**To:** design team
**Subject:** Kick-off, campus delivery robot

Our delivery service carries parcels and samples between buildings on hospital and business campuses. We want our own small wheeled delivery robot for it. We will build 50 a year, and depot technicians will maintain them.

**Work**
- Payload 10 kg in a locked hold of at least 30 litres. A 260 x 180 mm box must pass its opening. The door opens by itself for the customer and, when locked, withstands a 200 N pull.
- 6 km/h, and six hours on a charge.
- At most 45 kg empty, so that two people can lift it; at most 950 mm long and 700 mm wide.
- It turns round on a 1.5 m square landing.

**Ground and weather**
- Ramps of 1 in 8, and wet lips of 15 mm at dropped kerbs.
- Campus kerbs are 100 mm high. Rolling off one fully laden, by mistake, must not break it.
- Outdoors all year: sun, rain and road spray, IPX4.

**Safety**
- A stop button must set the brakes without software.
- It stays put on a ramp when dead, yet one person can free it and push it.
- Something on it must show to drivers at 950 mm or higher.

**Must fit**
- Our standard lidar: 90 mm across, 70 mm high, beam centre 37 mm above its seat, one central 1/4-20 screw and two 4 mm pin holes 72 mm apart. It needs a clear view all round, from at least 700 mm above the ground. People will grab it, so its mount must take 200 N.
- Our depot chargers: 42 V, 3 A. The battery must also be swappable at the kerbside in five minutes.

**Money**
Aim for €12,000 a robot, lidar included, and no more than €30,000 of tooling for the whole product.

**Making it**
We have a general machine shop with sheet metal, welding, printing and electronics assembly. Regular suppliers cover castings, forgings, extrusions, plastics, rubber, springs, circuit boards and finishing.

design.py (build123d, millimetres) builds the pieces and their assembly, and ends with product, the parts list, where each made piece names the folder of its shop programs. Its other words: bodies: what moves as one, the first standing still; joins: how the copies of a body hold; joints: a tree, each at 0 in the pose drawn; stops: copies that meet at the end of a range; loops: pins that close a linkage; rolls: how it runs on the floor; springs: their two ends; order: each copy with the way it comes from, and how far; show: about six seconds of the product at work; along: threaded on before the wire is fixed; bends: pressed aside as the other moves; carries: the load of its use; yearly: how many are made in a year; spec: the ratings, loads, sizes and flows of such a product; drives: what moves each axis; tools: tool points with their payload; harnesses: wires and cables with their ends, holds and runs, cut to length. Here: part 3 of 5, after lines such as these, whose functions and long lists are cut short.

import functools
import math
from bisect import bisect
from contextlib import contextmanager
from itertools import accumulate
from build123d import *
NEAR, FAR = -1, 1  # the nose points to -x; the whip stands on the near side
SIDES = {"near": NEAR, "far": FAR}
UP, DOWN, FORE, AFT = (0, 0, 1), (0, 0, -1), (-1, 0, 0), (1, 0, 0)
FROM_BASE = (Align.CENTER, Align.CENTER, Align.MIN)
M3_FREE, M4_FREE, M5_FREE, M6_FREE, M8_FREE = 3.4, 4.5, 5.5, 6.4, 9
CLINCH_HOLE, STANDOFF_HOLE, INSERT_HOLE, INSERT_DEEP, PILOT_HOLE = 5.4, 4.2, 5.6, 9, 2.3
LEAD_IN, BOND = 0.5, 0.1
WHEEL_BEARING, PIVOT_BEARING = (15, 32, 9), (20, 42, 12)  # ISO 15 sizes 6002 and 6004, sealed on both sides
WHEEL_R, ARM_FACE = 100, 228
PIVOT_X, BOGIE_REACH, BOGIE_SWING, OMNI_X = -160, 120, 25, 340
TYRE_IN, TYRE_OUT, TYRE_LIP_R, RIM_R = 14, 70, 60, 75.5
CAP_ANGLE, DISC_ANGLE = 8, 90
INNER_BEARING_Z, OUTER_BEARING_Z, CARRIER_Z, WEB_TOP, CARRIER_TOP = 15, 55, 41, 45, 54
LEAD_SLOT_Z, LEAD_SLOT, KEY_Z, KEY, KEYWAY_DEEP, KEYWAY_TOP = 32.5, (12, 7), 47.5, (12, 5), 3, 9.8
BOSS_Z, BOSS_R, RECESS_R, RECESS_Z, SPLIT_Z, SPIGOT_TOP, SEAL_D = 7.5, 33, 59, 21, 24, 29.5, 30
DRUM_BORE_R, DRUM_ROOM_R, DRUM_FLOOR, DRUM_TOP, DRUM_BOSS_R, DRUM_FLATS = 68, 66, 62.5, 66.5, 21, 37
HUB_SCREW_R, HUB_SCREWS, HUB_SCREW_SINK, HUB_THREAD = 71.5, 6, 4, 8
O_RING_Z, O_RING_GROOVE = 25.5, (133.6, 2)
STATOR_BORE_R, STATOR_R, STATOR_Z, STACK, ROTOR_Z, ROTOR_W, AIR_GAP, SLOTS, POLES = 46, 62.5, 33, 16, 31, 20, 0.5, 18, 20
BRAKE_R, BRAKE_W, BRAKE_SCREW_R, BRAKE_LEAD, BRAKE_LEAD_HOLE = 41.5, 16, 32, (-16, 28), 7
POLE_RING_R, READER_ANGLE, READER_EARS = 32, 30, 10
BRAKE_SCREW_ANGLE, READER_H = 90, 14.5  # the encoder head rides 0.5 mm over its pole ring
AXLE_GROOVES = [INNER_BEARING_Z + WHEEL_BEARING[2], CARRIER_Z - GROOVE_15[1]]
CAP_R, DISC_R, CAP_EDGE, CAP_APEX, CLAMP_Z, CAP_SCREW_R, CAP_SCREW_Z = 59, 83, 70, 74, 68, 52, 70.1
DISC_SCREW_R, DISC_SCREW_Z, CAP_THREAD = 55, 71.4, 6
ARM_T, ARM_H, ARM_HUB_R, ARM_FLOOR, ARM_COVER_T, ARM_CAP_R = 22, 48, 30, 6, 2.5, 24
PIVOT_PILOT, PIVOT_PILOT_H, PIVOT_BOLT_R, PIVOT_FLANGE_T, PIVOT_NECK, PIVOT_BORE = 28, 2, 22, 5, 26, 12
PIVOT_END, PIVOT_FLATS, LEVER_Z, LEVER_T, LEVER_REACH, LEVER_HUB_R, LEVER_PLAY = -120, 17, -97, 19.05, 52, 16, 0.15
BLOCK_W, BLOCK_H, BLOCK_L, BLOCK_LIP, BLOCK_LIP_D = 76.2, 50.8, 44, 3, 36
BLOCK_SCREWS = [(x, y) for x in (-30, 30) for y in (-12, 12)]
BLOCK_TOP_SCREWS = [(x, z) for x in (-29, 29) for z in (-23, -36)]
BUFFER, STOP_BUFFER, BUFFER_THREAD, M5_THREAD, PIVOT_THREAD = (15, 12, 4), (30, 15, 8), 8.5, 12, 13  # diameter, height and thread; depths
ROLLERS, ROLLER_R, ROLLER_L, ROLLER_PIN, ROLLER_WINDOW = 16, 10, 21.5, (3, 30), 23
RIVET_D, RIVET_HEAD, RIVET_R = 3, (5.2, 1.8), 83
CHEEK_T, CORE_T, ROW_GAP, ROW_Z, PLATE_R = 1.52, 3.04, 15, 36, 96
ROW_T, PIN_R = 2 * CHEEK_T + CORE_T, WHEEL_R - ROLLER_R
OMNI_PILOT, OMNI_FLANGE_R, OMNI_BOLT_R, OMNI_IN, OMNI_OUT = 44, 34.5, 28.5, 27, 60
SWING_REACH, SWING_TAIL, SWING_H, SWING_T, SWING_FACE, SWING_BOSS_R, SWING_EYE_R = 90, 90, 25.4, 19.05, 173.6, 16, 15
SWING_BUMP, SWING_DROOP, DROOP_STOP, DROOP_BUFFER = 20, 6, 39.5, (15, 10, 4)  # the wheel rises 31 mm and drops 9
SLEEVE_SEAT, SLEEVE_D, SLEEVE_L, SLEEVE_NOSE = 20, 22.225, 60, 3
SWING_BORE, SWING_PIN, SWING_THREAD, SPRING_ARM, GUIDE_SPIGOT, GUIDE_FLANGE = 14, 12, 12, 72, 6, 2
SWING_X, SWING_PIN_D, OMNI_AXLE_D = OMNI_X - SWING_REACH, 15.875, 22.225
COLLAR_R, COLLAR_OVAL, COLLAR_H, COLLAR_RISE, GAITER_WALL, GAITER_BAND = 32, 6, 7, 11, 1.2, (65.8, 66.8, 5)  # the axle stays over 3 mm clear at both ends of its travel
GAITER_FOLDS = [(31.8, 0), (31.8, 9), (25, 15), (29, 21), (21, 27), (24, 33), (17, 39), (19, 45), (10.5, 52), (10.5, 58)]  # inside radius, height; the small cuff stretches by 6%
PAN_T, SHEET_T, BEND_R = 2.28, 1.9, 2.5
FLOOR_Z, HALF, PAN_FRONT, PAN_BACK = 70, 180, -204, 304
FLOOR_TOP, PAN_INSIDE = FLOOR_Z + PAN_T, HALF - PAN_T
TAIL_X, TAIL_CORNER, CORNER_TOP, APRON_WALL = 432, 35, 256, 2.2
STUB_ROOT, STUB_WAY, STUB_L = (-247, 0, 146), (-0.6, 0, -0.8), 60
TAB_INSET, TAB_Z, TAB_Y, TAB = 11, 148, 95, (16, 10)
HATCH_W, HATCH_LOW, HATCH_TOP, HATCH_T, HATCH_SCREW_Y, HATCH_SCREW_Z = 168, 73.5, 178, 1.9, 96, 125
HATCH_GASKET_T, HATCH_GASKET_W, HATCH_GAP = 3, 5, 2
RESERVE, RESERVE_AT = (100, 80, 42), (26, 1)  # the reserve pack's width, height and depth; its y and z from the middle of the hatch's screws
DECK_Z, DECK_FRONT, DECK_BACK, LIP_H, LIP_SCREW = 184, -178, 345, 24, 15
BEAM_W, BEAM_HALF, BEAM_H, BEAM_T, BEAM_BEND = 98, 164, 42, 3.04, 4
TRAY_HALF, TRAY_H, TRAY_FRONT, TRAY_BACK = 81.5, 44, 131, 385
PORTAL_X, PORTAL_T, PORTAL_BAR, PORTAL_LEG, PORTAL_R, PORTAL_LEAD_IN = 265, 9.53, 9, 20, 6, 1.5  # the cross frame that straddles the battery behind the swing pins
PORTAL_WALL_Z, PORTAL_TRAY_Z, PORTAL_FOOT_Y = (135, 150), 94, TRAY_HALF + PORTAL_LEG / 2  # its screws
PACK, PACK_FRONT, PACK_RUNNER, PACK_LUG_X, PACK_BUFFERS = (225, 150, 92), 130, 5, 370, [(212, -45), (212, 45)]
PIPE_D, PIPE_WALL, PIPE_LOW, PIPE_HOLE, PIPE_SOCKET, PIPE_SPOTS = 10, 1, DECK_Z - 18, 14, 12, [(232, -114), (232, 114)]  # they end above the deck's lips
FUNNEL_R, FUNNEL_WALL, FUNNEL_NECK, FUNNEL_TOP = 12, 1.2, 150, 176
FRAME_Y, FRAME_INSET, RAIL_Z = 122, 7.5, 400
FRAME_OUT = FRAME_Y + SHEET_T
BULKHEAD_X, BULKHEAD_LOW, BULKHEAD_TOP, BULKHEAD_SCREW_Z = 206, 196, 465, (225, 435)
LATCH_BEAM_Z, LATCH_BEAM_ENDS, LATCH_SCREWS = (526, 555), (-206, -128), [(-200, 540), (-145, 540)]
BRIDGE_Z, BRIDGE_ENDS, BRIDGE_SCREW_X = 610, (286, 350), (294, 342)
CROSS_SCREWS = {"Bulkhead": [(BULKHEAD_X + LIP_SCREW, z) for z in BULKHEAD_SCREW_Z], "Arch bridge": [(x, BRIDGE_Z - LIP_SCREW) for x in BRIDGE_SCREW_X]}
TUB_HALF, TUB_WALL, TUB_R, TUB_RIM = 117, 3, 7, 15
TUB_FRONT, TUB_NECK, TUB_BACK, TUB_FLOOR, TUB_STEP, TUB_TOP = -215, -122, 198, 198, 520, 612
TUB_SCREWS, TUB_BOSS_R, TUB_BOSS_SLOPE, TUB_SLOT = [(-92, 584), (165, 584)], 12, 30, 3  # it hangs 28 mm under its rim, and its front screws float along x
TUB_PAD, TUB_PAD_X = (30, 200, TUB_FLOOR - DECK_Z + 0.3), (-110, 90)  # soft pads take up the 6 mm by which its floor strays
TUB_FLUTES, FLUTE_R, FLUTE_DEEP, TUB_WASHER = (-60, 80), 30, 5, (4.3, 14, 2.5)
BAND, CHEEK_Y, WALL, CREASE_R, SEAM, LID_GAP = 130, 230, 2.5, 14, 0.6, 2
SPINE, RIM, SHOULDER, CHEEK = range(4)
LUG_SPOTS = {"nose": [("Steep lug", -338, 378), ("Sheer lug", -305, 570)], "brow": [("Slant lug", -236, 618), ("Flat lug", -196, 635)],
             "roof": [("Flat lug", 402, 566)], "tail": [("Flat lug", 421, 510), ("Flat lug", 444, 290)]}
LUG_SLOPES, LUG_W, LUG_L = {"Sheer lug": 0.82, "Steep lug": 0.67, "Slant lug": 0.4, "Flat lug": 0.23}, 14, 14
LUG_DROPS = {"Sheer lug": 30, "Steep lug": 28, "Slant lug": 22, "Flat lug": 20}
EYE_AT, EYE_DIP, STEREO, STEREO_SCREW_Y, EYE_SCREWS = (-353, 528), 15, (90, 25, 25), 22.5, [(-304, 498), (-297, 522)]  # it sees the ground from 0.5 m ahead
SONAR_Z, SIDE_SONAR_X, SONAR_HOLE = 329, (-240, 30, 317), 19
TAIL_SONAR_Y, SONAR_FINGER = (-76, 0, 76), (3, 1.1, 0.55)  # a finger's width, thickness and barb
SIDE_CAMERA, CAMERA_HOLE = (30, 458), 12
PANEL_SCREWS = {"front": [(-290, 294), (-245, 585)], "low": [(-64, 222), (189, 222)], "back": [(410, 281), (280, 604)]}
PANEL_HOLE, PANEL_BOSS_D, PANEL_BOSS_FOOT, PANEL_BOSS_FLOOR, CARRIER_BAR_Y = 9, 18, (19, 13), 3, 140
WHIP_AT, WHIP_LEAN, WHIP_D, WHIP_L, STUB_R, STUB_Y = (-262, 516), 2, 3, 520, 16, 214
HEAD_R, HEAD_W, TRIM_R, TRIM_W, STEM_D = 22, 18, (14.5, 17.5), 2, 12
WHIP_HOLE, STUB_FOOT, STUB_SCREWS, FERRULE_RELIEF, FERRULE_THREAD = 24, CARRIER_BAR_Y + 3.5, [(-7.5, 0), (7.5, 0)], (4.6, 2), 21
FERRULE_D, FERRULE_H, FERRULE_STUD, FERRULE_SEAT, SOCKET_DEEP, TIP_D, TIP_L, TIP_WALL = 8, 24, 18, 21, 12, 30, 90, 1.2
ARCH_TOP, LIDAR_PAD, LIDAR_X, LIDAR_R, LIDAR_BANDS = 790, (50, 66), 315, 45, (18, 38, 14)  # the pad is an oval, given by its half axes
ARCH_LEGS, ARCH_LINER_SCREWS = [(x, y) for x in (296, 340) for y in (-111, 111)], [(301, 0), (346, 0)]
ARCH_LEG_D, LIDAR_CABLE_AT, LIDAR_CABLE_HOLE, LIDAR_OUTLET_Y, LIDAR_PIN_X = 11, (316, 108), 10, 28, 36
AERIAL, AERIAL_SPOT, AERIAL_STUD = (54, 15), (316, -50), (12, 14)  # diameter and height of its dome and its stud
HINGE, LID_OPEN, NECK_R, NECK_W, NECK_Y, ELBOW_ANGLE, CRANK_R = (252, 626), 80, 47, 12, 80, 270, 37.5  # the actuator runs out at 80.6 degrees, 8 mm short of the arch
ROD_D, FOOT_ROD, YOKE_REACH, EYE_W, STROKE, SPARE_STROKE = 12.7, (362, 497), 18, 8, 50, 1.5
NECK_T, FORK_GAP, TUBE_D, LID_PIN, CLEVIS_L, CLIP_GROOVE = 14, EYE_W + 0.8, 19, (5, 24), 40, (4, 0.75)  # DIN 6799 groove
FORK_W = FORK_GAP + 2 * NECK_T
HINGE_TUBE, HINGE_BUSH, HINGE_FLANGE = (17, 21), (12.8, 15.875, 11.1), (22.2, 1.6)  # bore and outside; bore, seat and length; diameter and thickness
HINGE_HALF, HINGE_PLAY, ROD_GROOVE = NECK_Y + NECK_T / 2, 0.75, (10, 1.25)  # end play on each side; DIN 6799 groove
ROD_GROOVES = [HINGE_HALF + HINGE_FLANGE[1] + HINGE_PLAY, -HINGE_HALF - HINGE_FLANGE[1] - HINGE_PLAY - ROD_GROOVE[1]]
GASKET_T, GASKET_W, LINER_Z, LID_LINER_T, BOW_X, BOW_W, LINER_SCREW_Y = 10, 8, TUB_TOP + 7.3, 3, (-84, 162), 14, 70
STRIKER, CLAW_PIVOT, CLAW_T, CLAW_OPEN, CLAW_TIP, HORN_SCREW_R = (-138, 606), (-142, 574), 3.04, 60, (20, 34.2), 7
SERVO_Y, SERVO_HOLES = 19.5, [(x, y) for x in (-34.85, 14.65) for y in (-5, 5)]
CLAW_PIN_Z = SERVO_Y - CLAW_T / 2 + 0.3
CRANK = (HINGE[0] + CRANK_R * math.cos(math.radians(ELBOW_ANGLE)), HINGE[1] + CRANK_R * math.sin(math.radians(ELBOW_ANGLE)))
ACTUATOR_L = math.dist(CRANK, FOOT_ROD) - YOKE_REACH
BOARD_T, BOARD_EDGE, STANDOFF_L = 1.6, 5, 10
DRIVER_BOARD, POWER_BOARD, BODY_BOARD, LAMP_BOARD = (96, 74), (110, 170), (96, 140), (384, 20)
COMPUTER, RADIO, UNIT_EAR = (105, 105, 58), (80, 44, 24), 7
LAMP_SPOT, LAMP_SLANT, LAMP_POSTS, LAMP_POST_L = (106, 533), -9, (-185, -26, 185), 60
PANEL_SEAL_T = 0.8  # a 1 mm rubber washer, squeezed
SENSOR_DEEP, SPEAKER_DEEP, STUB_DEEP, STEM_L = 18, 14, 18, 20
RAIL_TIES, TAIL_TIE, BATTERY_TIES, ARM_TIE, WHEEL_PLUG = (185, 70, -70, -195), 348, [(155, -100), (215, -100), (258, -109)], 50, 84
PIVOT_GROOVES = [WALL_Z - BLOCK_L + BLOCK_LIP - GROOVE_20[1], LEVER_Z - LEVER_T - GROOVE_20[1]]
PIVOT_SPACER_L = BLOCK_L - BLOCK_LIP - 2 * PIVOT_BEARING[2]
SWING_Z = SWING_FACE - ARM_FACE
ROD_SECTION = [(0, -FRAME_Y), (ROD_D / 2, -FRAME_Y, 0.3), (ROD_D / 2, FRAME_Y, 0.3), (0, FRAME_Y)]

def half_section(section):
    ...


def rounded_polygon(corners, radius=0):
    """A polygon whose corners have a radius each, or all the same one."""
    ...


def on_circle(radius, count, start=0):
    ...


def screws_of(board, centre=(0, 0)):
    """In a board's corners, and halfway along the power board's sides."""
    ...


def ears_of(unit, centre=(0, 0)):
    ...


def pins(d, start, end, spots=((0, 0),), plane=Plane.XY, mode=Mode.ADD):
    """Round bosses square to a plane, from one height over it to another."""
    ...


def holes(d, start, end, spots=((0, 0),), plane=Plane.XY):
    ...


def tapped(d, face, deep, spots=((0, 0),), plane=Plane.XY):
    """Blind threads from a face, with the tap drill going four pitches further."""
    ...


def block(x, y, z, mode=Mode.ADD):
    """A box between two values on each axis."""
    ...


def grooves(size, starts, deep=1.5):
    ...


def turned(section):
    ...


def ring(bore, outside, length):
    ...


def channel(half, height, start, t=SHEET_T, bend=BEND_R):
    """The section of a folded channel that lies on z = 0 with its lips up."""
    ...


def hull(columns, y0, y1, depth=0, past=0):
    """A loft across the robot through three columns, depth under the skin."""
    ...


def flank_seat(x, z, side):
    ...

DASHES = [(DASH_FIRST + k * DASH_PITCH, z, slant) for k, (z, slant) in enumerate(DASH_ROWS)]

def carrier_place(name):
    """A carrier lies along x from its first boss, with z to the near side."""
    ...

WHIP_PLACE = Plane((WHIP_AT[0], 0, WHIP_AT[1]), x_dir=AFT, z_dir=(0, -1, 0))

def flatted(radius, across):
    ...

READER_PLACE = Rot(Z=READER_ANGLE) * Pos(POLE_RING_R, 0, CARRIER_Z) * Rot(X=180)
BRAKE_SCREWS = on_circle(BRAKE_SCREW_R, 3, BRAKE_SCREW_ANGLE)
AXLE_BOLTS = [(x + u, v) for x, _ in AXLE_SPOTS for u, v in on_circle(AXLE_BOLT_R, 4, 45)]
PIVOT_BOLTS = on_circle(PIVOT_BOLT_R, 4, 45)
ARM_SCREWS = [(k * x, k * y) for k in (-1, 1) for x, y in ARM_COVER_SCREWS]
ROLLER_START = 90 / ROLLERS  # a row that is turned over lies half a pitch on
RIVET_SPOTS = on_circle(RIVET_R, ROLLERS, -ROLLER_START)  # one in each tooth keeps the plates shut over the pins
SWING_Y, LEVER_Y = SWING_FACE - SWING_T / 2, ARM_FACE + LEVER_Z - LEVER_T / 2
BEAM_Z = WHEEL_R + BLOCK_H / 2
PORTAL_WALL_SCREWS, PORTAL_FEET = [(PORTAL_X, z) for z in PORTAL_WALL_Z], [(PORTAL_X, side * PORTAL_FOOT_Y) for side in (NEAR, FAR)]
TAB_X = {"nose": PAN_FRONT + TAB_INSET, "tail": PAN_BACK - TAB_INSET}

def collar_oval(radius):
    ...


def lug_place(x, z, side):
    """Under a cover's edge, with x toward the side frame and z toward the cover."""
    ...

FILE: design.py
def make_drain_funnel():
    """Bonded in the pan's floor. A drain pipe hangs free in its mouth, and lifts out with the body."""
    r, flare = PIPE_D / 2, FUNNEL_NECK + FUNNEL_R - PIPE_D / 2
    return turned([(r - FUNNEL_WALL, FLOOR_Z - 3), (r, FLOOR_Z - 3, 0.3), (r, FLOOR_TOP), (r + 1.7, FLOOR_TOP), (r + 1.7, FLOOR_TOP + 3), (r, FLOOR_TOP + 8), (r, FUNNEL_NECK), (FUNNEL_R, flare),
                   (FUNNEL_R, FUNNEL_TOP), (FUNNEL_R - FUNNEL_WALL, FUNNEL_TOP), (FUNNEL_R - FUNNEL_WALL, flare + LEAD_IN), (r - FUNNEL_WALL, FUNNEL_NECK + LEAD_IN)])


def make_arch_bridge():
    """Drawn with its lips up; it is fitted with them down."""
    with BuildPart() as bridge:
        extrude(channel(FRAME_Y, LIP_H, BRIDGE_ENDS[0]), BRIDGE_ENDS[1] - BRIDGE_ENDS[0])
        holes(CLINCH_HOLE, -BAND, BAND, [(x, LIP_SCREW) for x in BRIDGE_SCREW_X], Plane.XZ)
        holes(M4_FREE, 0, SHEET_T, ARCH_LEGS)
        holes(LIDAR_CABLE_HOLE, 0, SHEET_T, [(LIDAR_CABLE_AT[0], -LIDAR_CABLE_AT[1])])
        holes(AERIAL_STUD[0] + 0.5, 0, SHEET_T, [(AERIAL_SPOT[0], -AERIAL_SPOT[1])])
    return bridge.part

def tub_body(inset=0):
    """The closed moulding, so far under its skin."""
    front, neck, back, floor, step, top = TUB_FRONT + inset, TUB_NECK + inset, TUB_BACK - inset, TUB_FLOOR + inset, TUB_STEP - inset, TUB_TOP - inset
    radius = TUB_R + 1 - inset
    with BuildPart() as body:
        extrude(Plane.XZ * rounded_polygon([(front, floor), (back, floor), (back, top), (neck, top), (neck, step, TUB_R + inset), (front, step)], radius), TUB_HALF - inset, both=True)
        fillet([e for e in body.edges() if abs(e.center().Y) > 1], TUB_R - inset)
        for side in (NEAR, FAR):  # flutes stiffen its sides
            for x in TUB_FLUTES:
                axis = Axis((x, side * (TUB_HALF + FLUTE_R - FLUTE_DEEP), 0), UP)
                with BuildSketch(Plane.XZ.offset(-axis.position.Y)):
                    with Locations((x, (TUB_FLOOR + TUB_TOP) / 2)):
                        SlotCenterToCenter(300, 2 * (FLUTE_R + inset), rotation=90)
                        Rectangle(100, 500, align=(Align.MIN, Align.CENTER), mode=Mode.INTERSECT)
                revolve(axis=axis, mode=Mode.SUBTRACT)
            rise, boss = FRAME_Y - TUB_HALF, TUB_BOSS_R - inset * math.tan(math.radians(TUB_BOSS_SLOPE / 2))
            with Locations(*[Plane((x, side * (TUB_HALF - inset), z), z_dir=(0, side, 0)) for x, z in TUB_SCREWS]):
                Cone(boss + rise / math.tan(math.radians(TUB_BOSS_SLOPE)), boss, rise, align=FROM_BASE)
    return body.part


def tub_mouth(inset):
    with BuildSketch() as sketch:
        with Locations(((TUB_NECK + TUB_BACK) / 2, 0)):
            RectangleRounded(TUB_BACK - TUB_NECK - 2 * inset, 2 * (TUB_HALF - inset), 34 - inset)
    return sketch.sketch


def make_cargo_tub():
    with BuildPart() as tub:
        add(tub_body())
        add(tub_body(TUB_WALL), mode=Mode.SUBTRACT)
        extrude(Pos(Z=TUB_TOP) * tub_mouth(TUB_RIM), -2 * TUB_WALL, mode=Mode.SUBTRACT)
        holes(M4_FREE, -BAND, BAND, TUB_SCREWS, Plane.XZ)
    return tub.part


def make_lid_gasket():
    """Soft half-closed-cell EPDM foam: 30 N squeeze it by 27%. With the seam seals' 55 N that asks 17 N m of the lid; claw, actuator and weight give 20."""
    with BuildPart() as gasket:
        extrude(tub_mouth(TUB_RIM - 0.5 - GASKET_W), GASKET_T)
        extrude(tub_mouth(TUB_RIM - 0.5), GASKET_T, mode=Mode.SUBTRACT)
    return gasket.part


LINER_SCREWS = [(x, side * LINER_SCREW_Y) for x in BOW_X for side in (NEAR, FAR)]
BOW_Z = LINER_Z + LID_LINER_T


def make_lid_liner():
    with BuildPart() as liner:
        extrude(tub_mouth(6), LID_LINER_T)
        holes(M3_FREE, 0, LID_LINER_T, LINER_SCREWS)
    return liner.part


def lid_bow(x):
    """A web across the lid between its skin and its liner, with two screw bosses."""
    screws = [spot for spot in LINER_SCREWS if spot[0] == x]
    block((x - BOW_W / 2, x + BOW_W / 2), (-105, 105), (BOW_Z, 665))
    for y0, y1 in ((-101, -78), (-62, -3), (3, 62), (78, 101)):
        block((x - BOW_W / 2 + 2, x + BOW_W / 2 - 2), (y0, y1), (BOW_Z, 641), Mode.SUBTRACT)
    holes(PILOT_HOLE, BOW_Z, BOW_Z + 9, screws)


def under_lid():
    add(hull((RIM, SPINE, RIM), -BAND, BAND, WALL + BOND), mode=Mode.INTERSECT)


def make_striker_bow():
    with BuildPart() as bow:
        lid_bow(BOW_X[0])
        for side in (NEAR, FAR):
            with BuildSketch(Plane.XZ.offset(side * 8)):
                Polygon((STRIKER[0] - 6, STRIKER[1]), (STRIKER[0] + 6, STRIKER[1]), (STRIKER[0] + 14, BOW_Z + 6), (BOW_X[0] - 6, BOW_Z + 6), (BOW_X[0] - 6, 665), (STRIKER[0] - 6, 665), align=None)
                with Locations(STRIKER):
                    Circle(6)
            extrude(amount=4, both=True)
        under_lid()
        holes(LID_PIN[0] + BOND, -20, 20, [STRIKER], Plane.XZ)
    return bow.part


def make_hinge_arm():
    """Four goosenecks on a tube reach round the roof's edge to the lid; the middle two take the actuator between them."""
    with BuildPart() as arm:
        lid_bow(BOW_X[1])
        with BuildSketch(*[Plane.XZ.offset(side * y) for side in (NEAR, FAR) for y in ((FORK_GAP + NECK_T) / 2, NECK_Y)]):
            with Locations(HINGE):
                Circle(NECK_R + NECK_W / 2)
                Circle(NECK_R - NECK_W / 2, mode=Mode.SUBTRACT)
                Polygon((0, 0), *[on_circle(2 * NECK_R, 1, a)[0] for a in (150, 210, ELBOW_ANGLE)], align=None, mode=Mode.INTERSECT)
                with PolarLocations((NECK_R - 1.5) / 2, 1, ELBOW_ANGLE):
                    SlotCenterToCenter(NECK_R - 1.5, NECK_W + 2)
                Circle(HINGE_TUBE[1] / 2 + 1)
            with Locations((BOW_X[1] + 6, 632)):
                Rectangle(HINGE[0] - NECK_R - BOW_X[1] - 2, 30, align=Align.MIN)
        extrude(amount=NECK_T / 2, both=True)
        under_lid()
        pins(HINGE_TUBE[1], -HINGE_HALF, HINGE_HALF, [HINGE], Plane.XZ)
        holes(HINGE_BUSH[1], -BAND, BAND, [HINGE], Plane.XZ)  # reamed in line for the bushes, and relieved between them
        chamfer([e for e in arm.edges().filter_by(GeomType.CIRCLE) if abs(e.radius - HINGE_BUSH[1] / 2) < 0.01], LEAD_IN)
        holes(HINGE_TUBE[0], NECK_T - HINGE_HALF, HINGE_HALF - NECK_T, [HINGE], Plane.XZ)
        holes(LID_PIN[0] + 0.2, -FORK_W, FORK_W, [CRANK], Plane.XZ)
    return arm.part


def make_cross_rod():
    with BuildPart() as rod:
        revolve(half_section(ROD_SECTION), Axis.Z)
        for side in (NEAR, FAR):
            tapped(4, side * FRAME_Y, -side * HUB_THREAD)
    return rod.part


def make_hinge_rod():
    with BuildPart() as rod:
        add(make_cross_rod())
        grooves(ROD_GROOVE, ROD_GROOVES)
    return rod.part


def make_actuator_yoke():
    """Bonded to the middle of the lower cross rod; its origin is the actuator's foot."""
    with BuildPart() as yoke:
        with BuildSketch():
            with Locations((-YOKE_REACH / 2, 0)):
                SlotCenterToCenter(YOKE_REACH, TUBE_D)
        extrude(amount=FORK_W / 2, both=True)
        block((-8.7, TUBE_D), (-TUBE_D, TUBE_D), (-FORK_GAP / 2, FORK_GAP / 2), Mode.SUBTRACT)
        holes(ROD_D + 2 * BOND, -FORK_W, FORK_W, [(-YOKE_REACH, 0)])
        holes(LID_PIN[0] + 0.2, -FORK_W, FORK_W)
    return yoke.part


def make_latch_claw():
    """Its beak draws the lid down by up to 4 mm; its throat is an arc about the pivot, so a pull on the lid doesn't turn it."""
    reach, (tip, ramp) = math.dist(STRIKER, CLAW_PIVOT), CLAW_TIP
    with BuildPart() as claw:
        with BuildSketch():
            Circle(11.5)
            add(rounded_polygon([(-11, 0), (-1, 0), (-1, ramp), (tip, ramp), (tip, ramp + 4), (6, reach + 10), (-11, reach + 10)], 1.5))
            with BuildSketch(mode=Mode.SUBTRACT):
                Circle(reach + LID_PIN[0] / 2 + 0.1)
                with Locations((-1, 15)):
                    Rectangle(tip, reach, align=Align.MIN, mode=Mode.INTERSECT)
        extrude(amount=CLAW_T)
        holes(LID_PIN[0] + 0.1, 0, CLAW_T)
        holes(M3_FREE, 0, CLAW_T, on_circle(HORN_SCREW_R, 2))
    return claw.part


SERVO_PLACE = Plane((CLAW_PIVOT[0], SERVO_Y, CLAW_PIVOT[1]), x_dir=AFT, z_dir=(0, -1, 0))


def make_latch_beam():
    """Spans the side frames. Its wall holds the servo; its post holds the pin on which the claw turns, and so takes a pull on the lid."""
    top, (x, z), across = LATCH_BEAM_Z[1], CLAW_PIVOT, (-FRAME_Y, FRAME_Y)
    with BuildPart() as beam:
        block(LATCH_BEAM_ENDS, across, (top - 3, top))
        for rib, _ in LATCH_SCREWS:
            block((rib - 2, rib + 2), across, LATCH_BEAM_Z)
        for y in (1.5 - FRAME_Y, -12, FRAME_Y - 1.5):
            block((LATCH_SCREWS[0][0], LATCH_SCREWS[1][0] + 9), (y - 1.5, y + 1.5), LATCH_BEAM_Z)
        block((x - 42, x + 18.5), (SERVO_Y - 10.5, SERVO_Y - 2.5), (top - 3, z + 14))
        block((x - 30.55, x + 10.35), (0, SERVO_Y), (z - 10.25, z + 10.25), Mode.SUBTRACT)  # standard servo window
        holes(PILOT_HOLE, 0, 11, SERVO_HOLES, SERVO_PLACE)
        block((x - 13, x + 13), (SERVO_Y - CLAW_PIN_Z - LID_PIN[1], -3.7), (top - 3, z + 10))
        holes(LID_PIN[0] + BOND, SERVO_Y, 50, plane=SERVO_PLACE)
        holes(6.2, SERVO_Y, 50, on_circle(HORN_SCREW_R, 2), SERVO_PLACE)  # the way to the claw's screws
        for side in (NEAR, FAR):
            pins(11, side * FRAME_Y, side * (FRAME_Y - INSERT_DEEP - 3), LATCH_SCREWS, Plane.XZ)
            holes(INSERT_HOLE, side * FRAME_Y, side * (FRAME_Y - INSERT_DEEP), LATCH_SCREWS, Plane.XZ)
    return beam.part


# ---------------------------------------------------------------- boards
def bare_board(size, screws):
    with BuildPart() as board:
        Box(*size, BOARD_T, align=FROM_BASE)
        holes(3.2, 0, BOARD_T, screws)
    return board.part


def make_driver_board():
    return bare_board(DRIVER_BOARD, screws_of(DRIVER_BOARD))


def make_power_board():
    return bare_board(POWER_BOARD, screws_of(POWER_BOARD))


def make_body_board():
    return bare_board(BODY_BOARD, screws_of(BODY_BOARD))


def make_lamp_board():
    return bare_board(LAMP_BOARD, [(x, 0) for x in LAMP_POSTS])


# ---------------------------------------------------------------- bought parts
def make_screw(standard, d, length):
    r = d / 2
    head = {"ISO4762": [(r, 0), (0.75 * d + 0.5, 0), (0.75 * d + 0.5, d), (0, d)],
            "ISO7380": [(r, 0), ((0.95 if d < 6 else 0.875) * d, 0), (0.75 * d, 0.35 * d), (0.4 * d, 0.55 * d), (0, 0.55 * d)],
            "ISO10642": [(r, -0.62 * d), (1.12 * d, 0), (0, 0)],
            "TAPPING": [(r, 0), (0.95 * d, 0), (0.95 * d, 0.48 * d), (0.62 * d, 0.83 * d), (0, 0.83 * d)]}[standard]
    with BuildPart() as screw:
        revolve(half_section([(0, -length), (r, -length), *head]), Axis.Z)
        with BuildSketch(Plane.XY.offset(head[-1][1])):
            RegularPolygon(0.36 * d, 6)
        extrude(amount=-0.4 * d, mode=Mode.SUBTRACT)
    return screw.part


def make_thumb_screw():
    return turned([(0, -10), (2, -10, 0.4), (2, 0), (8, 0, 0.4), (8, 3.5, 0.4), (0, 3.5)])


def make_clinch_nut():
    return turned([(2, -0.9), (CLINCH_HOLE / 2, -0.9), (CLINCH_HOLE / 2, 0), (3.95, 0), (3.95, 2), (2, 2)])


def make_insert():
    return turned([(2, -8), (INSERT_HOLE / 2, -8), (INSERT_HOLE / 2, 0), (2, 0)])


def make_hexagon(d, across, length):
    with BuildPart() as nut:
        with BuildSketch():
            RegularPolygon(across / 2, 6, major_radius=False)
            Circle(d / 2, mode=Mode.SUBTRACT)
        extrude(amount=length)
    return nut.part


def make_dowel(d, length):
    return turned([(0, 0), (d / 2, 0), (d / 2, length), (0, length)])


def make_bearing_ring(size, outer):
    bore, outside, width = size
    race = bore + 0.32 * (outside - bore)
    return ring(race + 0.6, outside, width) if outer else ring(bore, race, width)


def make_circlip(groove):
    inner, t = groove[0] / 2, groove[1] - 0.1
    with BuildPart() as clip:
        with BuildSketch():
            with Locations((0, 0.4)):
                Circle(inner + 1.9)
            with Locations((-3.3, -inner - 1), (3.3, -inner - 1)):
                Circle(2)
                Circle(0.8, mode=Mode.SUBTRACT)
            Circle(inner, mode=Mode.SUBTRACT)
            Rectangle(3.3, 2 * inner, align=(Align.CENTER, Align.MAX), mode=Mode.SUBTRACT)
        extrude(amount=t)
    return clip.part


def make_key():
    with BuildPart() as key:
        with BuildSketch():
            SlotOverall(*KEY, rotation=90)
        extrude(amount=KEY[1])
    return key.part


def make_shaft_seal():
    return turned([(10.5, 0), (SEAL_D / 2, 0), (SEAL_D / 2, 7, LEAD_IN), (13.5, 7), (13.5, 1.5), (11.8, 1.5), (11.8, 5.5), (10.6, 5.5), (10, 4.5), (10, 4)])


def make_v_ring():
    return turned([(12.6, 1.3), (14.6, 1.3), (16, -0.5), (17, -0.5), (15.4, 1.9), (17, 1.9), (17, 6), (12.6, 6)])


def make_clevis_pin():
    with BuildPart() as pin:
        revolve(half_section([(0, -CLEVIS_L), (LID_PIN[0] / 2, -CLEVIS_L, LEAD_IN), (LID_PIN[0] / 2, 0), (4, 0), (4, 2), (0, 2)]), Axis.Z)
        grooves(CLIP_GROOVE, [-FORK_W - 1])
    return pin.part


def make_e_clip(groove, outside):
    with BuildPart() as clip:
        with BuildSketch():
            Circle(outside / 2)
            Circle(groove[0] / 2, mode=Mode.SUBTRACT)
            Rectangle(outside, 0.835 * groove[0], align=(Align.MIN, Align.CENTER), mode=Mode.SUBTRACT)
        extrude(amount=groove[1] - 0.05)
    return clip.part


def make_hinge_bush():
    (bore, outside, length), (flange, t) = HINGE_BUSH, HINGE_FLANGE
    return turned([(bore / 2, -length), (outside / 2, -length, 0.3), (outside / 2, 0), (flange / 2, 0), (flange / 2, t), (bore / 2, t, 0.3)])


def make_dome_nut():
    with BuildPart() as nut:
        add(make_hexagon(4, 7, 3.2))
        pins(6.5, 3.2, 8)
        fillet(nut.edges().group_by(Axis.Z)[-1], 3)
        holes(4, 0, 5.5)
    return nut.part


def make_tub_pad():
    """Drawn as the tub squeezes it."""
    with BuildPart() as pad:
        Box(*TUB_PAD, align=FROM_BASE)
    return pad.part


def make_grommet(hole, bore):
    neck, r = hole / 2, bore / 2
    return turned([(r, -SHEET_T - 3), (neck - 0.4, -SHEET_T - 3), (neck + 0.7, -SHEET_T - 0.5), (neck + 0.7, -SHEET_T), (neck, -SHEET_T), (neck, 0), (neck + 2, 0), (neck + 2, 2, 1), (r, 2)])


def make_rivet():
    with BuildPart() as rivet:
        pins(RIVET_HEAD[0], -ROW_T - RIVET_HEAD[1], RIVET_HEAD[1])
        fillet(rivet.edges().filter_by(GeomType.CIRCLE), RIVET_HEAD[1] - 0.05)
        grooves((RIVET_D, ROW_T), [-ROW_T])
    return rivet.part


def make_gaiter():
    """As fitted: it leans from its oval collar down to the axle."""
    start, end = GAITER_FOLDS[1][1], GAITER_FOLDS[-2][1]
    folds = [(r, z, min(max((end - z) / (end - start), 0), 1)) for r, z in GAITER_FOLDS]
    with BuildPart() as gaiter:
        for wall, mode in ((GAITER_WALL, Mode.ADD), (0, Mode.SUBTRACT)):
            rims = [Wire.make_ellipse(r + wall + COLLAR_OVAL * share, r + wall, Plane((0, COLLAR_RISE * share, z), x_dir=(0, 1, 0))) for r, z, share in folds]
            add(Solid.make_loft(rims, ruled=True), mode=mode)
    return gaiter.part


def make_gaiter_band():
    bore, outside, width = GAITER_BAND
    with BuildPart() as clamp:
        extrude(collar_oval(outside / 2), width)
        extrude(collar_oval(bore / 2), width, mode=Mode.SUBTRACT)
    return clamp.part


def make_o_ring():
    with BuildPart() as seal:
        Torus(67.25, 0.75)
    return seal.part


def make_flanged_bush():
    return turned([(SWING_PIN / 2, -8), (SWING_BORE / 2, -8, 0.3), (SWING_BORE / 2, 0), (10, 0), (10, 1), (SWING_PIN / 2, 1)])


def make_buffer(d, height, screw):
    return turned([(screw / 2, 0), (d / 2, 0), (d / 2, height), (0, height), (0, BUFFER_THREAD), (screw / 2, BUFFER_THREAD)])


def make_tie_mount():
    with BuildPart() as mount:
        Box(13, 13, 1, align=FROM_BASE)
        Box(9, 5, 4, align=FROM_BASE)
        block((-2.5, 2.5), (-3, 3), (1, 2.8), Mode.SUBTRACT)
    return mount.part


def make_stator():
    with BuildPart() as stator:
        with BuildSketch():
            Circle(STATOR_R)
            Circle(STATOR_R - 2, mode=Mode.SUBTRACT)
            with PolarLocations(STATOR_R, SLOTS, 90 + 180 / SLOTS):
                Rectangle(8, 3, mode=Mode.SUBTRACT)
            with PolarLocations(55, SLOTS, 90):
                Rectangle(12, 7)
            Circle(STATOR_BORE_R + 4)
            Circle(STATOR_BORE_R, mode=Mode.SUBTRACT)
        extrude(amount=STACK)
    return stator.part


def make_windings():
    with BuildPart() as coils:
        with Locations((0, 0, STACK / 2)), PolarLocations(55, SLOTS, 90):
            Box(9, 15, STACK + 8)
            Box(10, 7, STACK, mode=Mode.SUBTRACT)
        revolve(half_section([(50, -5.5), (56, -5.5), (56, -2), (50, -2)]), Axis.Z)
    return coils.part


def make_rotor():
    with BuildPart() as rotor:
        with BuildSketch():
            Circle(DRUM_BORE_R - 0.02)
            Circle(STATOR_R + AIR_GAP, mode=Mode.SUBTRACT)
            with PolarLocations(STATOR_R + AIR_GAP, POLES):
                Rectangle(4.6, 2.5, mode=Mode.SUBTRACT)
        extrude(amount=ROTOR_W)
    return rotor.part


def make_brake_body():
    with BuildPart() as brake:
        revolve(half_section([(23.5, 0), (BRAKE_R, 0), (BRAKE_R, BRAKE_W), (23.5, BRAKE_W), (23.5, 14), (35, 14), (35, 11), (23.5, 11)]), Axis.Z)
        holes(3, 0, 6, BRAKE_SCREWS)
    return brake.part


def make_brake_disc():
    with BuildPart() as disc:
        pins(69, 11.1, 13.9)
        extrude(flatted(DRUM_BOSS_R + 0.15, DRUM_FLATS + 0.15), BRAKE_W, mode=Mode.SUBTRACT)
    return disc.part


def make_encoder_head():
    with BuildPart() as head:
        Box(10, 12, READER_H, align=FROM_BASE)
        Box(8, 2 * READER_EARS + 7, 2.5, align=FROM_BASE)
        holes(M3_FREE, 0, 2.5, [(0, -READER_EARS), (0, READER_EARS)])
    return head.part


def make_sonar():
    """Pushed in from outside, its two spring fingers latch behind the skin. The sealing lip under its flange isn't drawn"""
    r, (wide, thick, barb), latch = SONAR_HOLE / 2 - 0.05, SONAR_FINGER, -WALL - 0.3
    with BuildPart() as sonar:
        revolve(half_section([(0, -SENSOR_DEEP), (r, -SENSOR_DEEP, 1), (r, 0), (12.5, 0), (12.5, 3.5, 1.5), (0, 3.5)]), Axis.Z)
        for side in (-1, 1):
            block((side * (r - 2 * thick), side * SONAR_HOLE), (-wide, wide), (3 - SENSOR_DEEP, 0), Mode.SUBTRACT)
            finger = [(r - thick, 3 - SENSOR_DEEP), (r - 0.1, 3 - SENSOR_DEEP), (r - 0.1, latch - 3), (r + barb, latch), (r - 0.1, latch), (r - 0.1, -1), (r - thick, -1)]
            extrude(Rot(Z=90 - 90 * side) * half_section(finger), wide / 2, both=True)
    return sonar.part


def make_camera():
    """Fitted from behind a cover; its lens ends flush with the outside."""
    with BuildPart() as camera:
        pins(CAMERA_HOLE - 0.1, -8, -BOND)
        block((-12, 12), (-12, 12), (-SENSOR_DEEP, -WALL - 0.3))
    return camera.part


def make_stereo_camera():
    with BuildPart() as camera:
        with BuildSketch():
            SlotOverall(*STEREO[:2])
        extrude(amount=-STEREO[2])
        holes(3, -STEREO[2], 5 - STEREO[2], [(k * STEREO_SCREW_Y, 0) for k in (-1, 1)])
    return camera.part


def make_roof_aerial():
    (d, height), (stud, length) = AERIAL, AERIAL_STUD
    return turned([(0, -length), (stud / 2, -length, LEAD_IN), (stud / 2, 0), (d / 2, 0), (d / 2, height, 5), (0, height)])


def make_lidar_base():
    with BuildPart() as base:
        revolve(half_section([(3.175, 0), (LIDAR_R, 0, 1), (LIDAR_R, LIDAR_BANDS[0]), (0, LIDAR_BANDS[0]), (0, 9), (3.175, 9)]), Axis.Z)
        holes(4, 0, 5, [(-LIDAR_PIN_X, 0), (LIDAR_PIN_X, 0)])
        block((-4.5, 4.5), (LIDAR_OUTLET_Y - 4.5, LIDAR_OUTLET_Y + 4.5), (-14, 0))
    return base.part


def make_lidar_window():
    return turned([(0, 0), (LIDAR_R - 0.5, 0), (LIDAR_R - 0.5, LIDAR_BANDS[1]), (0, LIDAR_BANDS[1])])


def make_lidar_top():
    return turned([(0, 0), (LIDAR_R, 0), (LIDAR_R, LIDAR_BANDS[2], 2.5), (0, LIDAR_BANDS[2])])


def make_battery():
    length, width, height = PACK
    with BuildPart() as pack:
        block((0, length), (-width / 2, width / 2), (PACK_RUNNER, PACK_RUNNER + height))
        fillet(pack.edges().filter_by(Axis.X), 5)
        chamfer(pack.edges().group_by(Axis.X)[0], 3)
        for side in (NEAR, FAR):
            block((0, length), (side * 62, side * (TRAY_HALF - 5)), (0, 12))
            block((length, length + 26), (side * 30, side * 38), (30, 40))
        block((length + 20, length + 28), (-38, 38), (30, 40))  # handle
        block((length - 5, PACK_LUG_X - PACK_FRONT + 10), (-14, 14), (2, 6.5))
        holes(M4_FREE, 0, 7, [(PACK_LUG_X - PACK_FRONT, 0)])
    return pack.part


def make_reserve_pack():
    """Lifts the brakes of a flat robot; until then nothing is plugged into it."""
    with BuildPart() as pack:
        Box(*RESERVE, align=FROM_BASE)
        fillet(pack.edges().filter_by(Axis.Y), 5)
    return pack.part


def make_unit(size, fins):
    """A cased unit with two ears; its sockets face up."""
    with BuildPart() as unit:
        Box(*size, align=FROM_BASE)
        fillet(unit.edges().filter_by(Axis.Z), 4)
        Box(24, size[1] + 4 * UNIT_EAR, 2, align=FROM_BASE)
        holes(M4_FREE, 0, 2, ears_of(size))
        for k in range(fins):
            for side in (-1, 1):
                block((side * (size[0] / 2 - 7), side * size[0]), (-size[1], size[1]), (8 + 6 * k, 12 + 6 * k), Mode.SUBTRACT)
    return unit.part


def make_panel_unit(collar, height, deep):
    """The body of a switch or socket for a 22 mm panel hole."""
    return turned([(0, -deep), (10, -deep), (10, -14), (11, -14), (11, PANEL_SEAL_T), (collar / 2, PANEL_SEAL_T), (collar / 2, height, 1), (0, height)])


def make_stop_head():
    return turned([(0, 11), (10, 11), (10, 18), (20, 20), (20, 28, 3), (0, 30)])


def make_speaker():
    return turned([(0, -SPEAKER_DEEP), (11, -SPEAKER_DEEP), (11, -7), (20, -2), (20, 0), (17, 0), (6, -4), (0, -3)])


def make_stub_aerial():
    return turned([(0, -STUB_DEEP), (3.45, -STUB_DEEP), (3.45, 0), (5, 0), (5, 14), (2.5, STUB_L, 1), (0, STUB_L)])


def make_servo_case():
    with BuildPart() as case:
        block((-30.3, 10.1), (-10, 10), (-26.7, 10))
        block((-37.35, 17.15), (-9.5, 9.5), (0, 2.5))
        pins(13, 10, 11.6)
        holes(3.2, 0, 2.5, SERVO_HOLES)
        holes(6, 6, 11.6)
    return case.part


def make_servo_horn():
    top = SERVO_Y - CLAW_T / 2
    with BuildPart() as horn:
        pins(5.9, 6.1, top - 4)
        pins(20, top - 4, top)
        holes(3, top - 4, top, on_circle(HORN_SCREW_R, 2))
    return horn.part


def make_actuator_case():
    """Lies along x from the middle of its foot's eye."""
    with BuildPart() as case:
        pins(16, -EYE_W / 2, EYE_W / 2)
        block((0, 12), (-7, 7), (-EYE_W / 2, EYE_W / 2))
        block((11, 62), (-27, 9), (-10, 10))
        block((62, ACTUATOR_L - 18), (-8, 8), (-8, 8))
        holes(LID_PIN[0] + 0.1, -EYE_W, EYE_W)
        holes(8.1, 50 - SPARE_STROKE, ACTUATOR_L, plane=Plane.YZ)
    return case.part


def make_actuator_rod():
    with BuildPart() as rod:
        pins(8, 50, ACTUATOR_L - 6, plane=Plane.YZ)
        block((ACTUATOR_L - 8, ACTUATOR_L), (-4.5, 4.5), (-EYE_W / 2, EYE_W / 2))
        pins(9, -EYE_W / 2, EYE_W / 2, [(ACTUATOR_L, 0)])
        holes(LID_PIN[0] + 0.1, -EYE_W, EYE_W, [(ACTUATOR_L, 0)])
    return rod.part


# ---------------------------------------------------------------- where each copy goes, in the order of assembly
PLACES, BODIES, JOINS, JOINTS, STOPS, DRIVES, ROLLING, SPRINGS, BENDS, ORDER = {}, {"chassis": []}, [], [], [], [], [], [], [], []
BENCHES = [ORDER]


def seat(point, way):
    return Plane(point, z_dir=way).location


def along(place, way=UP):
    """A direction of a place, in the robot's frame."""
    return [round(v, 5) for v in (place * Pos(way)).position - place.position]


def spot(place, point=(0, 0, 0)):
    return [round(v, 2) for v in (place * Pos(point)).position]


def facing(z, x=0, y=0):
    """A place at that height whose z points down."""
    return Pos(x, y, z) * Rot(X=180)


def new(piece, place, body="chassis", to=None, by="glue"):
    PLACES.setdefault(piece, []).append(place)
    name = f"{piece}-{len(PLACES[piece])}"
    BODIES.setdefault(body, []).append(name)
    if to:
        JOINS.append([name, to, by])
    return name


def put(names, way=None, travel=30):
    """A step; travel is a length, or a list of moves from the place outward."""
    approach = {"path": travel} if isinstance(travel, list) else {"from": list(way), "travel": travel}
    BENCHES[-1].append({"put": names, **approach} if BENCHES[-1] else {"put": names})


def fit_all(piece, places, body="chassis", to=None, by="glue", way=None, travel=20):
    """Copies of a piece; each comes from its own +z unless a way is given."""
    names, steps = [new(piece, place, body, to, by) for place in places], {}
    for name, place in zip(names, places):
        steps.setdefault(tuple(way or along(place)), []).append(name)
    for direction, step in steps.items():
        put(step, direction, travel)
    return names


def fit(piece, place, *more, **words):
    return fit_all(piece, [place], *more, **words)[0]


@contextmanager
def bench(name, way, travel):
    """What is fitted inside is built aside, and goes in as one."""
    BENCHES.append([])
    yield
    ORDER.append({"group": name, "steps": BENCHES.pop()})
    put(["@" + name], way, travel)


def bearing(kind, place, inner_body, outer_body, housing, way, travel=50):
    rings = [new(f"{kind} bearing inner ring", place, inner_body), new(f"{kind} bearing outer ring", place, outer_body, housing, "press")]
    put(rings, way, travel)
    return rings[0]


def clinch(sheet, places):
    fit_all("Clinch nut", places, to=sheet, by="press", travel=5)


def hinge(name, on, at, axis=(0, 1, 0), **more):
    JOINTS.append({"name": name, "type": "hinge", "on": on, "moves": name, "at": list(at), "axis": list(axis), **more})


def outward(x, side, y=ARM_FACE):
    """At axle height, with z outward and y up."""
    return Plane((x, side * y, WHEEL_R), x_dir=(-side, 0, 0), z_dir=(0, side, 0)).location


def on_sides(spots, y, way=1):
    return [seat((x, side * y, z), (0, way * side, 0)) for side in (NEAR, FAR) for x, z in spots]


MOTORS, SENSORS, MOUNTS = {}, {}, {}


def fit_mount(name, place, to, body="chassis"):
    MOUNTS[name] = fit("Tie mount", place, body, to, travel=10)


def fit_hub_motor(wheel, bogie, at):
    out, back = along(at), along(at, DOWN)
    turning = at * Rot(Z=CAP_ANGLE)
    with bench(wheel + " motor", out, 20):
        axle = fit("Motor axle", at, bogie)
        with bench(wheel + " cover", out, 70):
            cover = fit("Hub cover", turning, wheel)
            bearing("Wheel", at * Pos(Z=INNER_BEARING_Z), bogie, wheel, cover, out)
            fit("Shaft seal", at * Pos(Z=BOSS_Z), wheel, cover, "press", back)
            fit("Pole ring", at * Pos(Z=SPLIT_Z), wheel, cover)
            fit("Hub O-ring", at * Pos(Z=O_RING_Z + O_RING_GROOVE[1] / 2), wheel)
        for z in (AXLE_GROOVES[0], AXLE_GROOVES[1] + 0.1):
            fit("Circlip 15", at * Pos(Z=z), bogie, axle, "snap", travel=45)
        fit("Key", at * Pos(0, 7.5 - KEYWAY_DEEP, KEY_Z) * Rot(X=-90), bogie)
        with bench(wheel + " stator", out, 45):
            carrier = fit("Stator carrier", at, bogie, axle)
            stator, windings = new("Stator stack", at * Pos(Z=STATOR_Z), bogie, carrier), new("Stator windings", at * Pos(Z=STATOR_Z), bogie)
            put([stator, windings], out)
            reader = fit("Encoder head", at * READER_PLACE, bogie)
            fit_all("Screw M3x6", [at * READER_PLACE * Pos(0, y, 2.5) for y in (-READER_EARS, READER_EARS)], bogie)
            brake = new("Brake body", at * Pos(Z=WEB_TOP), bogie)
            put([brake, new("Brake disc", turning * Pos(Z=WEB_TOP), wheel)], out)
            fit_all("Screw M3x8", [at * facing(CARRIER_Z, *xy) for xy in BRAKE_SCREWS], bogie)
        fit("Shim", at * Pos(Z=CARRIER_TOP), bogie)
        with bench(wheel + " drum", out, 50):  # lowered in a screw jig that centres it against the magnets' pull, with the brake lifted
            drum = fit("Drum", turning, wheel)
            bearing("Wheel", at * Pos(Z=OUTER_BEARING_Z), bogie, wheel, drum, back)
            rotor = fit("Magnet ring", at * Pos(Z=ROTOR_Z), wheel, drum, way=back, travel=35)
            tyre = fit("Tyre", at, wheel, drum, "snap", travel=60)
        fit_all("Screw M3x12", [turning * facing(TYRE_IN + HUB_SCREW_SINK, *xy) for xy in on_circle(HUB_SCREW_R, HUB_SCREWS)], wheel)
        fit("Wheel cap", turning, wheel)
        fit("Cap clamp", turning, wheel)
        fit_all("Sunk screw M3x8", [turning * Pos(*xy, CAP_SCREW_Z) for xy in on_circle(CAP_SCREW_R, 3)], wheel)
    hinge(wheel, bogie, spot(at, (0, 0, CARRIER_Z)))
    DRIVES.append({"joint": wheel, "by": [stator, rotor], "rated": 4, "peak": 12, "speed": 960, "brake": True})
    ROLLING.append([wheel, tyre])
    MOTORS[wheel] = (at, carrier, windings, reader, brake)


def fit_pivot_block(name, side):
    at = outward(PIVOT_X, side, PAN_INSIDE)
    with bench(name + " pivot", UP, 160):
        housing = fit("Pivot block", at)
        bearing("Pivot", at * Pos(Z=BLOCK_LIP - BLOCK_L), name + " bogie", "chassis", housing, along(at))
        fit("Pivot spacer", at * Pos(Z=-PIVOT_BEARING[2] - PIVOT_SPACER_L), travel=35)
        bearing("Pivot", at * Pos(Z=-PIVOT_BEARING[2]), name + " bogie", "chassis", housing, along(at))
    fit_all("Button screw M5x12", [at * Pos(*xy, PAN_T) for xy in BLOCK_SCREWS])


def fit_bogie(name, side):
    bogie, at = name + " bogie", outward(PIVOT_X, side)
    out, back = along(at), along(at, DOWN)
    with bench(bogie + " unit", out, 90):
        arm = fit("Bogie arm", at, bogie)
        fit_hub_motor(name + " nose wheel", bogie, outward(PIVOT_X - BOGIE_REACH, side))
        fit_hub_motor(name + " middle wheel", bogie, outward(PIVOT_X + BOGIE_REACH, side))
        fit_all("Screw M5x12", [at * facing(-ARM_FLOOR, *xy) for xy in AXLE_BOLTS], bogie, travel=30)
        for wheel, reach in (("nose", -1), ("middle", 1)):
            fit_mount(f"{name} {wheel} wheel arm", at * facing(-ARM_FLOOR, -side * reach * ARM_TIE), arm, bogie)
        shaft = fit("Pivot shaft", at, bogie, way=back)
        fit_all("Screw M5x16", [at * facing(-ARM_T - PIVOT_FLANGE_T, *xy) for xy in PIVOT_BOLTS], bogie)
        fit_all("Arm cover", [at * Rot(Z=turn) * facing(-ARM_T) for turn in (0, 180)], bogie)
        fit_all("Screw M3x8", [at * facing(-ARM_T - ARM_COVER_T, *xy) for xy in ARM_SCREWS], bogie)
        fit("V-ring", at * Pos(Z=HALF - ARM_FACE), bogie, shaft, "press", back, 85)
    fit("Circlip 20", at * Pos(Z=PIVOT_GROOVES[0] + 0.1), bogie, shaft, "snap", back, 32)
    lever = fit("Stop lever", at * Pos(Z=LEVER_Z), bogie, way=back, travel=28)
    fit("Circlip 20", at * Pos(Z=PIVOT_GROOVES[1] + 0.1), bogie, shaft, "snap", back)
    JOINTS.insert(0, {"name": bogie, "type": "hinge", "on": "chassis", "moves": bogie, "at": spot(at), "axis": [0, 1, 0], "range": [-BOGIE_SWING, BOGIE_SWING], "holds_by": "load"})
    return lever

def fit_cross_beam(levers):
    with bench("beam unit", UP, 150):
        beam = fit("Cross beam", Pos(PIVOT_X, 0, BEAM_Z) * Rot(Z=90))
        fit_mount("stub beam", Plane((PIVOT_X + BEAM_W / 2, -70, BEAM_Z + 30), x_dir=(0, 1, 0), z_dir=AFT).location, beam)
        for name, side in SIDES.items():
            for way in (-1, 1):
                lip = seat((PIVOT_X + way * (BEAM_W / 2 - BEAM_T), side * LEVER_Y, WHEEL_R + LEVER_REACH), (-way, 0, 0))
                STOPS.append({"joint": name + " bogie", "at": way * BOGIE_SWING, "between": [levers[name], fit("Stop buffer", lip)]})
                fit("Screw M8x10", lip * facing(-BEAM_T))
    fit_all("Screw M5x12", [Pos(PIVOT_X + x, side * (PAN_INSIDE + z), BEAM_Z + BEAM_T) for side in (NEAR, FAR) for x, z in BLOCK_TOP_SCREWS])


def fit_cross_frame():
    fit("Cross frame", Plane.YZ.offset(PORTAL_X).location, way=UP, travel=130)
    tray_screws = on_sides([(PORTAL_X, PORTAL_TRAY_Z)], TRAY_HALF - SHEET_T, -1)
    fit_all("Button screw M5x12", [facing(FLOOR_Z, *xy) for xy in PORTAL_FEET] + on_sides(PORTAL_WALL_SCREWS, HALF) + tray_screws)


def fit_swing_arm(name, side, bump_stop, droop_stop):
    swing, at = name + " swing arm", outward(SWING_X, NEAR, -side * SWING_Y)
    with bench(swing + " unit", UP, 130):
        arm = fit("Swing arm", at, swing)
        nose = outward(SWING_X, side, SWING_FACE + SLEEVE_NOSE)
        sleeve = fit("Swing sleeve", nose, swing, arm, "press", (0, -side, 0), 30)
        fit_all("Flanged bush", [nose, nose * facing(-SLEEVE_L)], swing, sleeve, "press")
        fit("Swing pin", outward(SWING_X, side, PAN_INSIDE), way=(0, -side, 0), travel=70)
        fit("Spring guide", Pos(SWING_X + SPRING_ARM, side * SWING_Y, WHEEL_R + SWING_H / 2), swing, arm)
    fit_all("Button screw M6x12", [outward(SWING_X, side, HALF), outward(SWING_X, side, TRAY_HALF) * facing(-SHEET_T)])
    hinge(swing, "chassis", spot(at), range=[-SWING_BUMP, SWING_DROOP])
    STOPS.extend({"joint": swing, "at": angle, "between": [arm, stop]} for angle, stop in ((-SWING_BUMP, "Chassis pan-1"), (SWING_DROOP, droop_stop)))
    BENDS.append([bump_stop, arm])


def fit_omni_wheel(name, side):
    wheel, swing, at = name + " omni wheel", name + " swing arm", outward(OMNI_X, side) * Rot(Z=DISC_ANGLE)
    out, back, rollers = along(at), along(at, DOWN), []
    posts, bolts = on_circle(DISC_SCREW_R, 6), on_circle(OMNI_BOLT_R, 6)
    axle = fit("Omni axle", at, swing, travel=40)
    fit("Large washer", at * facing(SWING_Z - SWING_T), swing)
    fit("Button screw M5x12", at * facing(SWING_Z - SWING_T - 1.5), swing)
    collar = outward(OMNI_X, side, HALF)
    gaiter = fit("Gaiter", collar, to="Tail apron-1", by="press", travel=120)
    fit("Gaiter band", collar * Pos(0, COLLAR_RISE, 1), to=gaiter, by="crimp", travel=120)
    BENDS.append([gaiter, axle])
    with bench(wheel + " unit", out, 50):
        hub = fit("Omni hub", at, wheel)
        bearing("Wheel", at * Pos(Z=OMNI_IN), swing, wheel, hub, back)
        bearing("Wheel", at * Pos(Z=OMNI_OUT - WHEEL_BEARING[2]), swing, wheel, hub, out)
        for k, row in enumerate((at * facing(ROW_Z), at * Pos(Z=ROW_Z + ROW_GAP))):
            cheek = fit("Omni cheek", row, wheel)
            core = fit("Omni core", row * Pos(Z=CHEEK_T), wheel)
            for n in range(ROLLERS):
                place = row * Rot(Z=ROLLER_START + 360 * n / ROLLERS) * Pos(PIN_R, 0, ROW_T / 2) * Rot(X=90)
                with bench(f"{name} roller {len(rollers) + 1}", along(row), 20):
                    bush = fit("Roller bush", place, wheel)
                    rollers.append(fit("Roller", place, wheel, bush, "overmould", travel=30))
                    pin = fit("Roller pin", place * Pos(Z=-ROLLER_PIN[1] / 2), wheel, core, travel=30)  # greased; retaining compound fixes its ends
                    JOINS.append([bush, pin, "linked"])  # the bush is a loose ring on its pin, which the core closes at both ends
            cover = fit("Omni cheek", row * Pos(Z=CHEEK_T + CORE_T), wheel)
            rivets = fit_all("Rivet", [row * Pos(*xy, ROW_T) for xy in RIVET_SPOTS], wheel)
            JOINS.extend([rivet, plate, "stake"] for rivet in rivets for plate in (cheek, core, cover))
            fit_all("Screw M4x12", [row * Pos(*xy, ROW_T) for xy in bolts[k::2]], wheel)
            if not k:
                fit_all("Row spacer", [at * Pos(*xy, ROW_Z) for xy in posts], wheel)
            fit_all("Screw M3x12", [row * Pos(*xy, ROW_T) for xy in posts[k::k + 1]], wheel)
    fit("Circlip 15", at * Pos(Z=OMNI_OUT), swing, axle, "snap")
    fit("Omni disc", at, wheel)
    fit("Disc clamp", at, wheel)
    fit_all("Sunk screw M3x25", [at * Pos(*xy, DISC_SCREW_Z) for xy in posts[::2]], wheel, travel=30)
    hinge(wheel, swing, spot(at, (0, 0, ROW_Z)))
    ROLLING.append([wheel, *rollers])


def fit_board(piece, place, size):
    board = fit(piece, place, travel=40)
    fit_all("Screw M3x6", [place * Pos(*xy, BOARD_T) for xy in screws_of(size)])
    return board


def fit_apron(end, way):
    x = TAB_X[end]
    places = on_sides([(x, TAB_Z)], PAN_INSIDE) + [facing(FLOOR_TOP, x, side * TAB_Y) for side in (NEAR, FAR)]
    with bench(end + " apron unit", way, 100):
        apron = fit(end.capitalize() + " apron", Pos())
        fit_all("Insert", places + (HATCH_SCREWS if end == "tail" else []), to=apron, by="press")
    fit_all("Screw M4x8", [place * Pos(Z=PAN_T) for place in places])


def fit_sensors(cover, sonars, cameras):
    SENSORS[cover] = (fit_all("Ultrasonic sensor" if "panel" in cover else "End ultrasonic sensor", [plane.location for plane in sonars], to=cover, by="snap", travel=25),
                      [fit("Camera", place, to=cover, way=along(place, DOWN), travel=10) for place in cameras])


def fit_lap(name, cover, way):
    with bench(name + " lap unit", way, 30):
        strip = fit(name.capitalize() + " lap", Pos(), to=cover)
        return fit(name.capitalize() + " seal", Pos(), to=strip, way=[-v for v in way])


@contextmanager
def fit_cover(name, way, travel=120):
    lugs = [(kind, lug_place(x, z, side)) for kind, x, z in LUG_SPOTS[name] for side in (NEAR, FAR)]
    with bench(name + " cover unit", way, travel):
        cover = fit(name.capitalize() + " cover", Pos())
        for kind, place in lugs:
            part = fit(kind, place, to=cover, way=along(place, DOWN))
            fit("Insert", place * Pos(LUG_W / 2, 0, -LUG_DROPS[kind]) * Rot(Y=90), to=part, by="press")
        yield cover
    fit_all("Screw M4x8", [place * Pos(LUG_W / 2 + SHEET_T, 0, -LUG_DROPS[kind]) * Rot(Y=90) for kind, place in lugs])


@contextmanager
def fit_cross_member(piece, place, way, travel):
    with bench(piece.lower() + " unit", way, travel):
        sheet = fit(piece, place)
        clinch(sheet, on_sides(CROSS_SCREWS[piece], FRAME_Y - SHEET_T, -1))
        yield sheet
    fit_all("Screw M4x8", on_sides(CROSS_SCREWS[piece], FRAME_OUT))


def on_bulkhead(y, z, over=SHEET_T):
    return Plane.YZ.location * Pos(y, z, BULKHEAD_X + over)


def fit_side_panel(name, side):
    title, inward = name.capitalize(), (0, -side, 0)
    with bench(name + " panel unit", None, [[0, side * 13, 3], [0, side * 42, 45], [0, side * 80, 0]]):
        panel = fit(title + " panel", Pos())
        window = fit(title + " window", Pos(), to=panel, way=inward, travel=100)
        for x, z, slant in DASHES:
            face = flank_seat(x, z, side)
            lengthwise = face.from_local_coords((1, side * -math.tan(math.radians(slant)), 0)) - face.origin
            place = Plane(face.origin - Vector(0, side * (WALL - 0.8), 0), x_dir=lengthwise, z_dir=lengthwise.cross(Vector(0, side, 0)).cross(lengthwise))
            fit("Light guide", place.location, to=window, way=inward)
        for carrier in PANEL_SCREWS:
            fit(f"{title} {carrier} carrier", carrier_place(carrier).location, to=panel, way=inward, travel=100)
        fit(title + " skirt seal", Pos(), to=panel, way=DOWN, travel=80)
        fit_sensors(panel, [flank_seat(x, SONAR_Z, side) for x in SIDE_SONAR_X], [flank_seat(*SIDE_CAMERA, side).location])
        if side == NEAR:
            stub = fit("Whip stub", WHIP_PLACE.location, travel=50)
            fit_all("Tapping screw", [WHIP_PLACE.location * facing(CARRIER_BAR_Y, *xy) for xy in STUB_SCREWS])
            head = fit("Whip head", WHIP_HEAD_PLACE, to=stub, travel=25)
            fit("Trim ring", WHIP_HEAD_PLACE * Pos(Z=HEAD_W), to=head)
            ferrule = fit("Whip ferrule", FERRULE_PLACE, travel=25)
            rod = fit("Whip rod", FERRULE_PLACE * Pos(Z=FERRULE_H - SOCKET_DEEP), to=ferrule)
            fit("Whip tip", FERRULE_PLACE * Pos(Z=FERRULE_H + WHIP_L - 2 * SOCKET_DEEP), to=rod)
    fit_all("Screw M4x8", [seat((x, side * (FRAME_OUT + PANEL_BOSS_FLOOR), z), (0, side, 0)) for pair in PANEL_SCREWS.values() for x, z in pair], travel=100)


HATCH_SCREWS = [seat((TAIL_X + HATCH_GAP, side * HATCH_SCREW_Y, HATCH_SCREW_Z), AFT) for side in (NEAR, FAR)]
WHIP_HEAD_PLACE = WHIP_PLACE.location * Pos(Z=STUB_Y) * Rot(Z=WHIP_LEAN)
FERRULE_PLACE = WHIP_HEAD_PLACE * Pos(0, FERRULE_SEAT, HEAD_W / 2) * Rot(X=-90)
ACTUATOR_PLACE = Plane((FOOT_ROD[0], 0, FOOT_ROD[1]), x_dir=(CRANK[0] - FOOT_ROD[0], 0, CRANK[1] - FOOT_ROD[1]), z_dir=(0, -1, 0)).location * Pos(YOKE_REACH, 0)
CLAW_PLACE = SERVO_PLACE.location * Pos(Z=SERVO_Y - CLAW_T / 2)
PACK_PLACE, LIDAR_PLACE = Pos(PACK_FRONT, 0, FLOOR_TOP + SHEET_T), Pos(LIDAR_X, 0, ARCH_TOP)
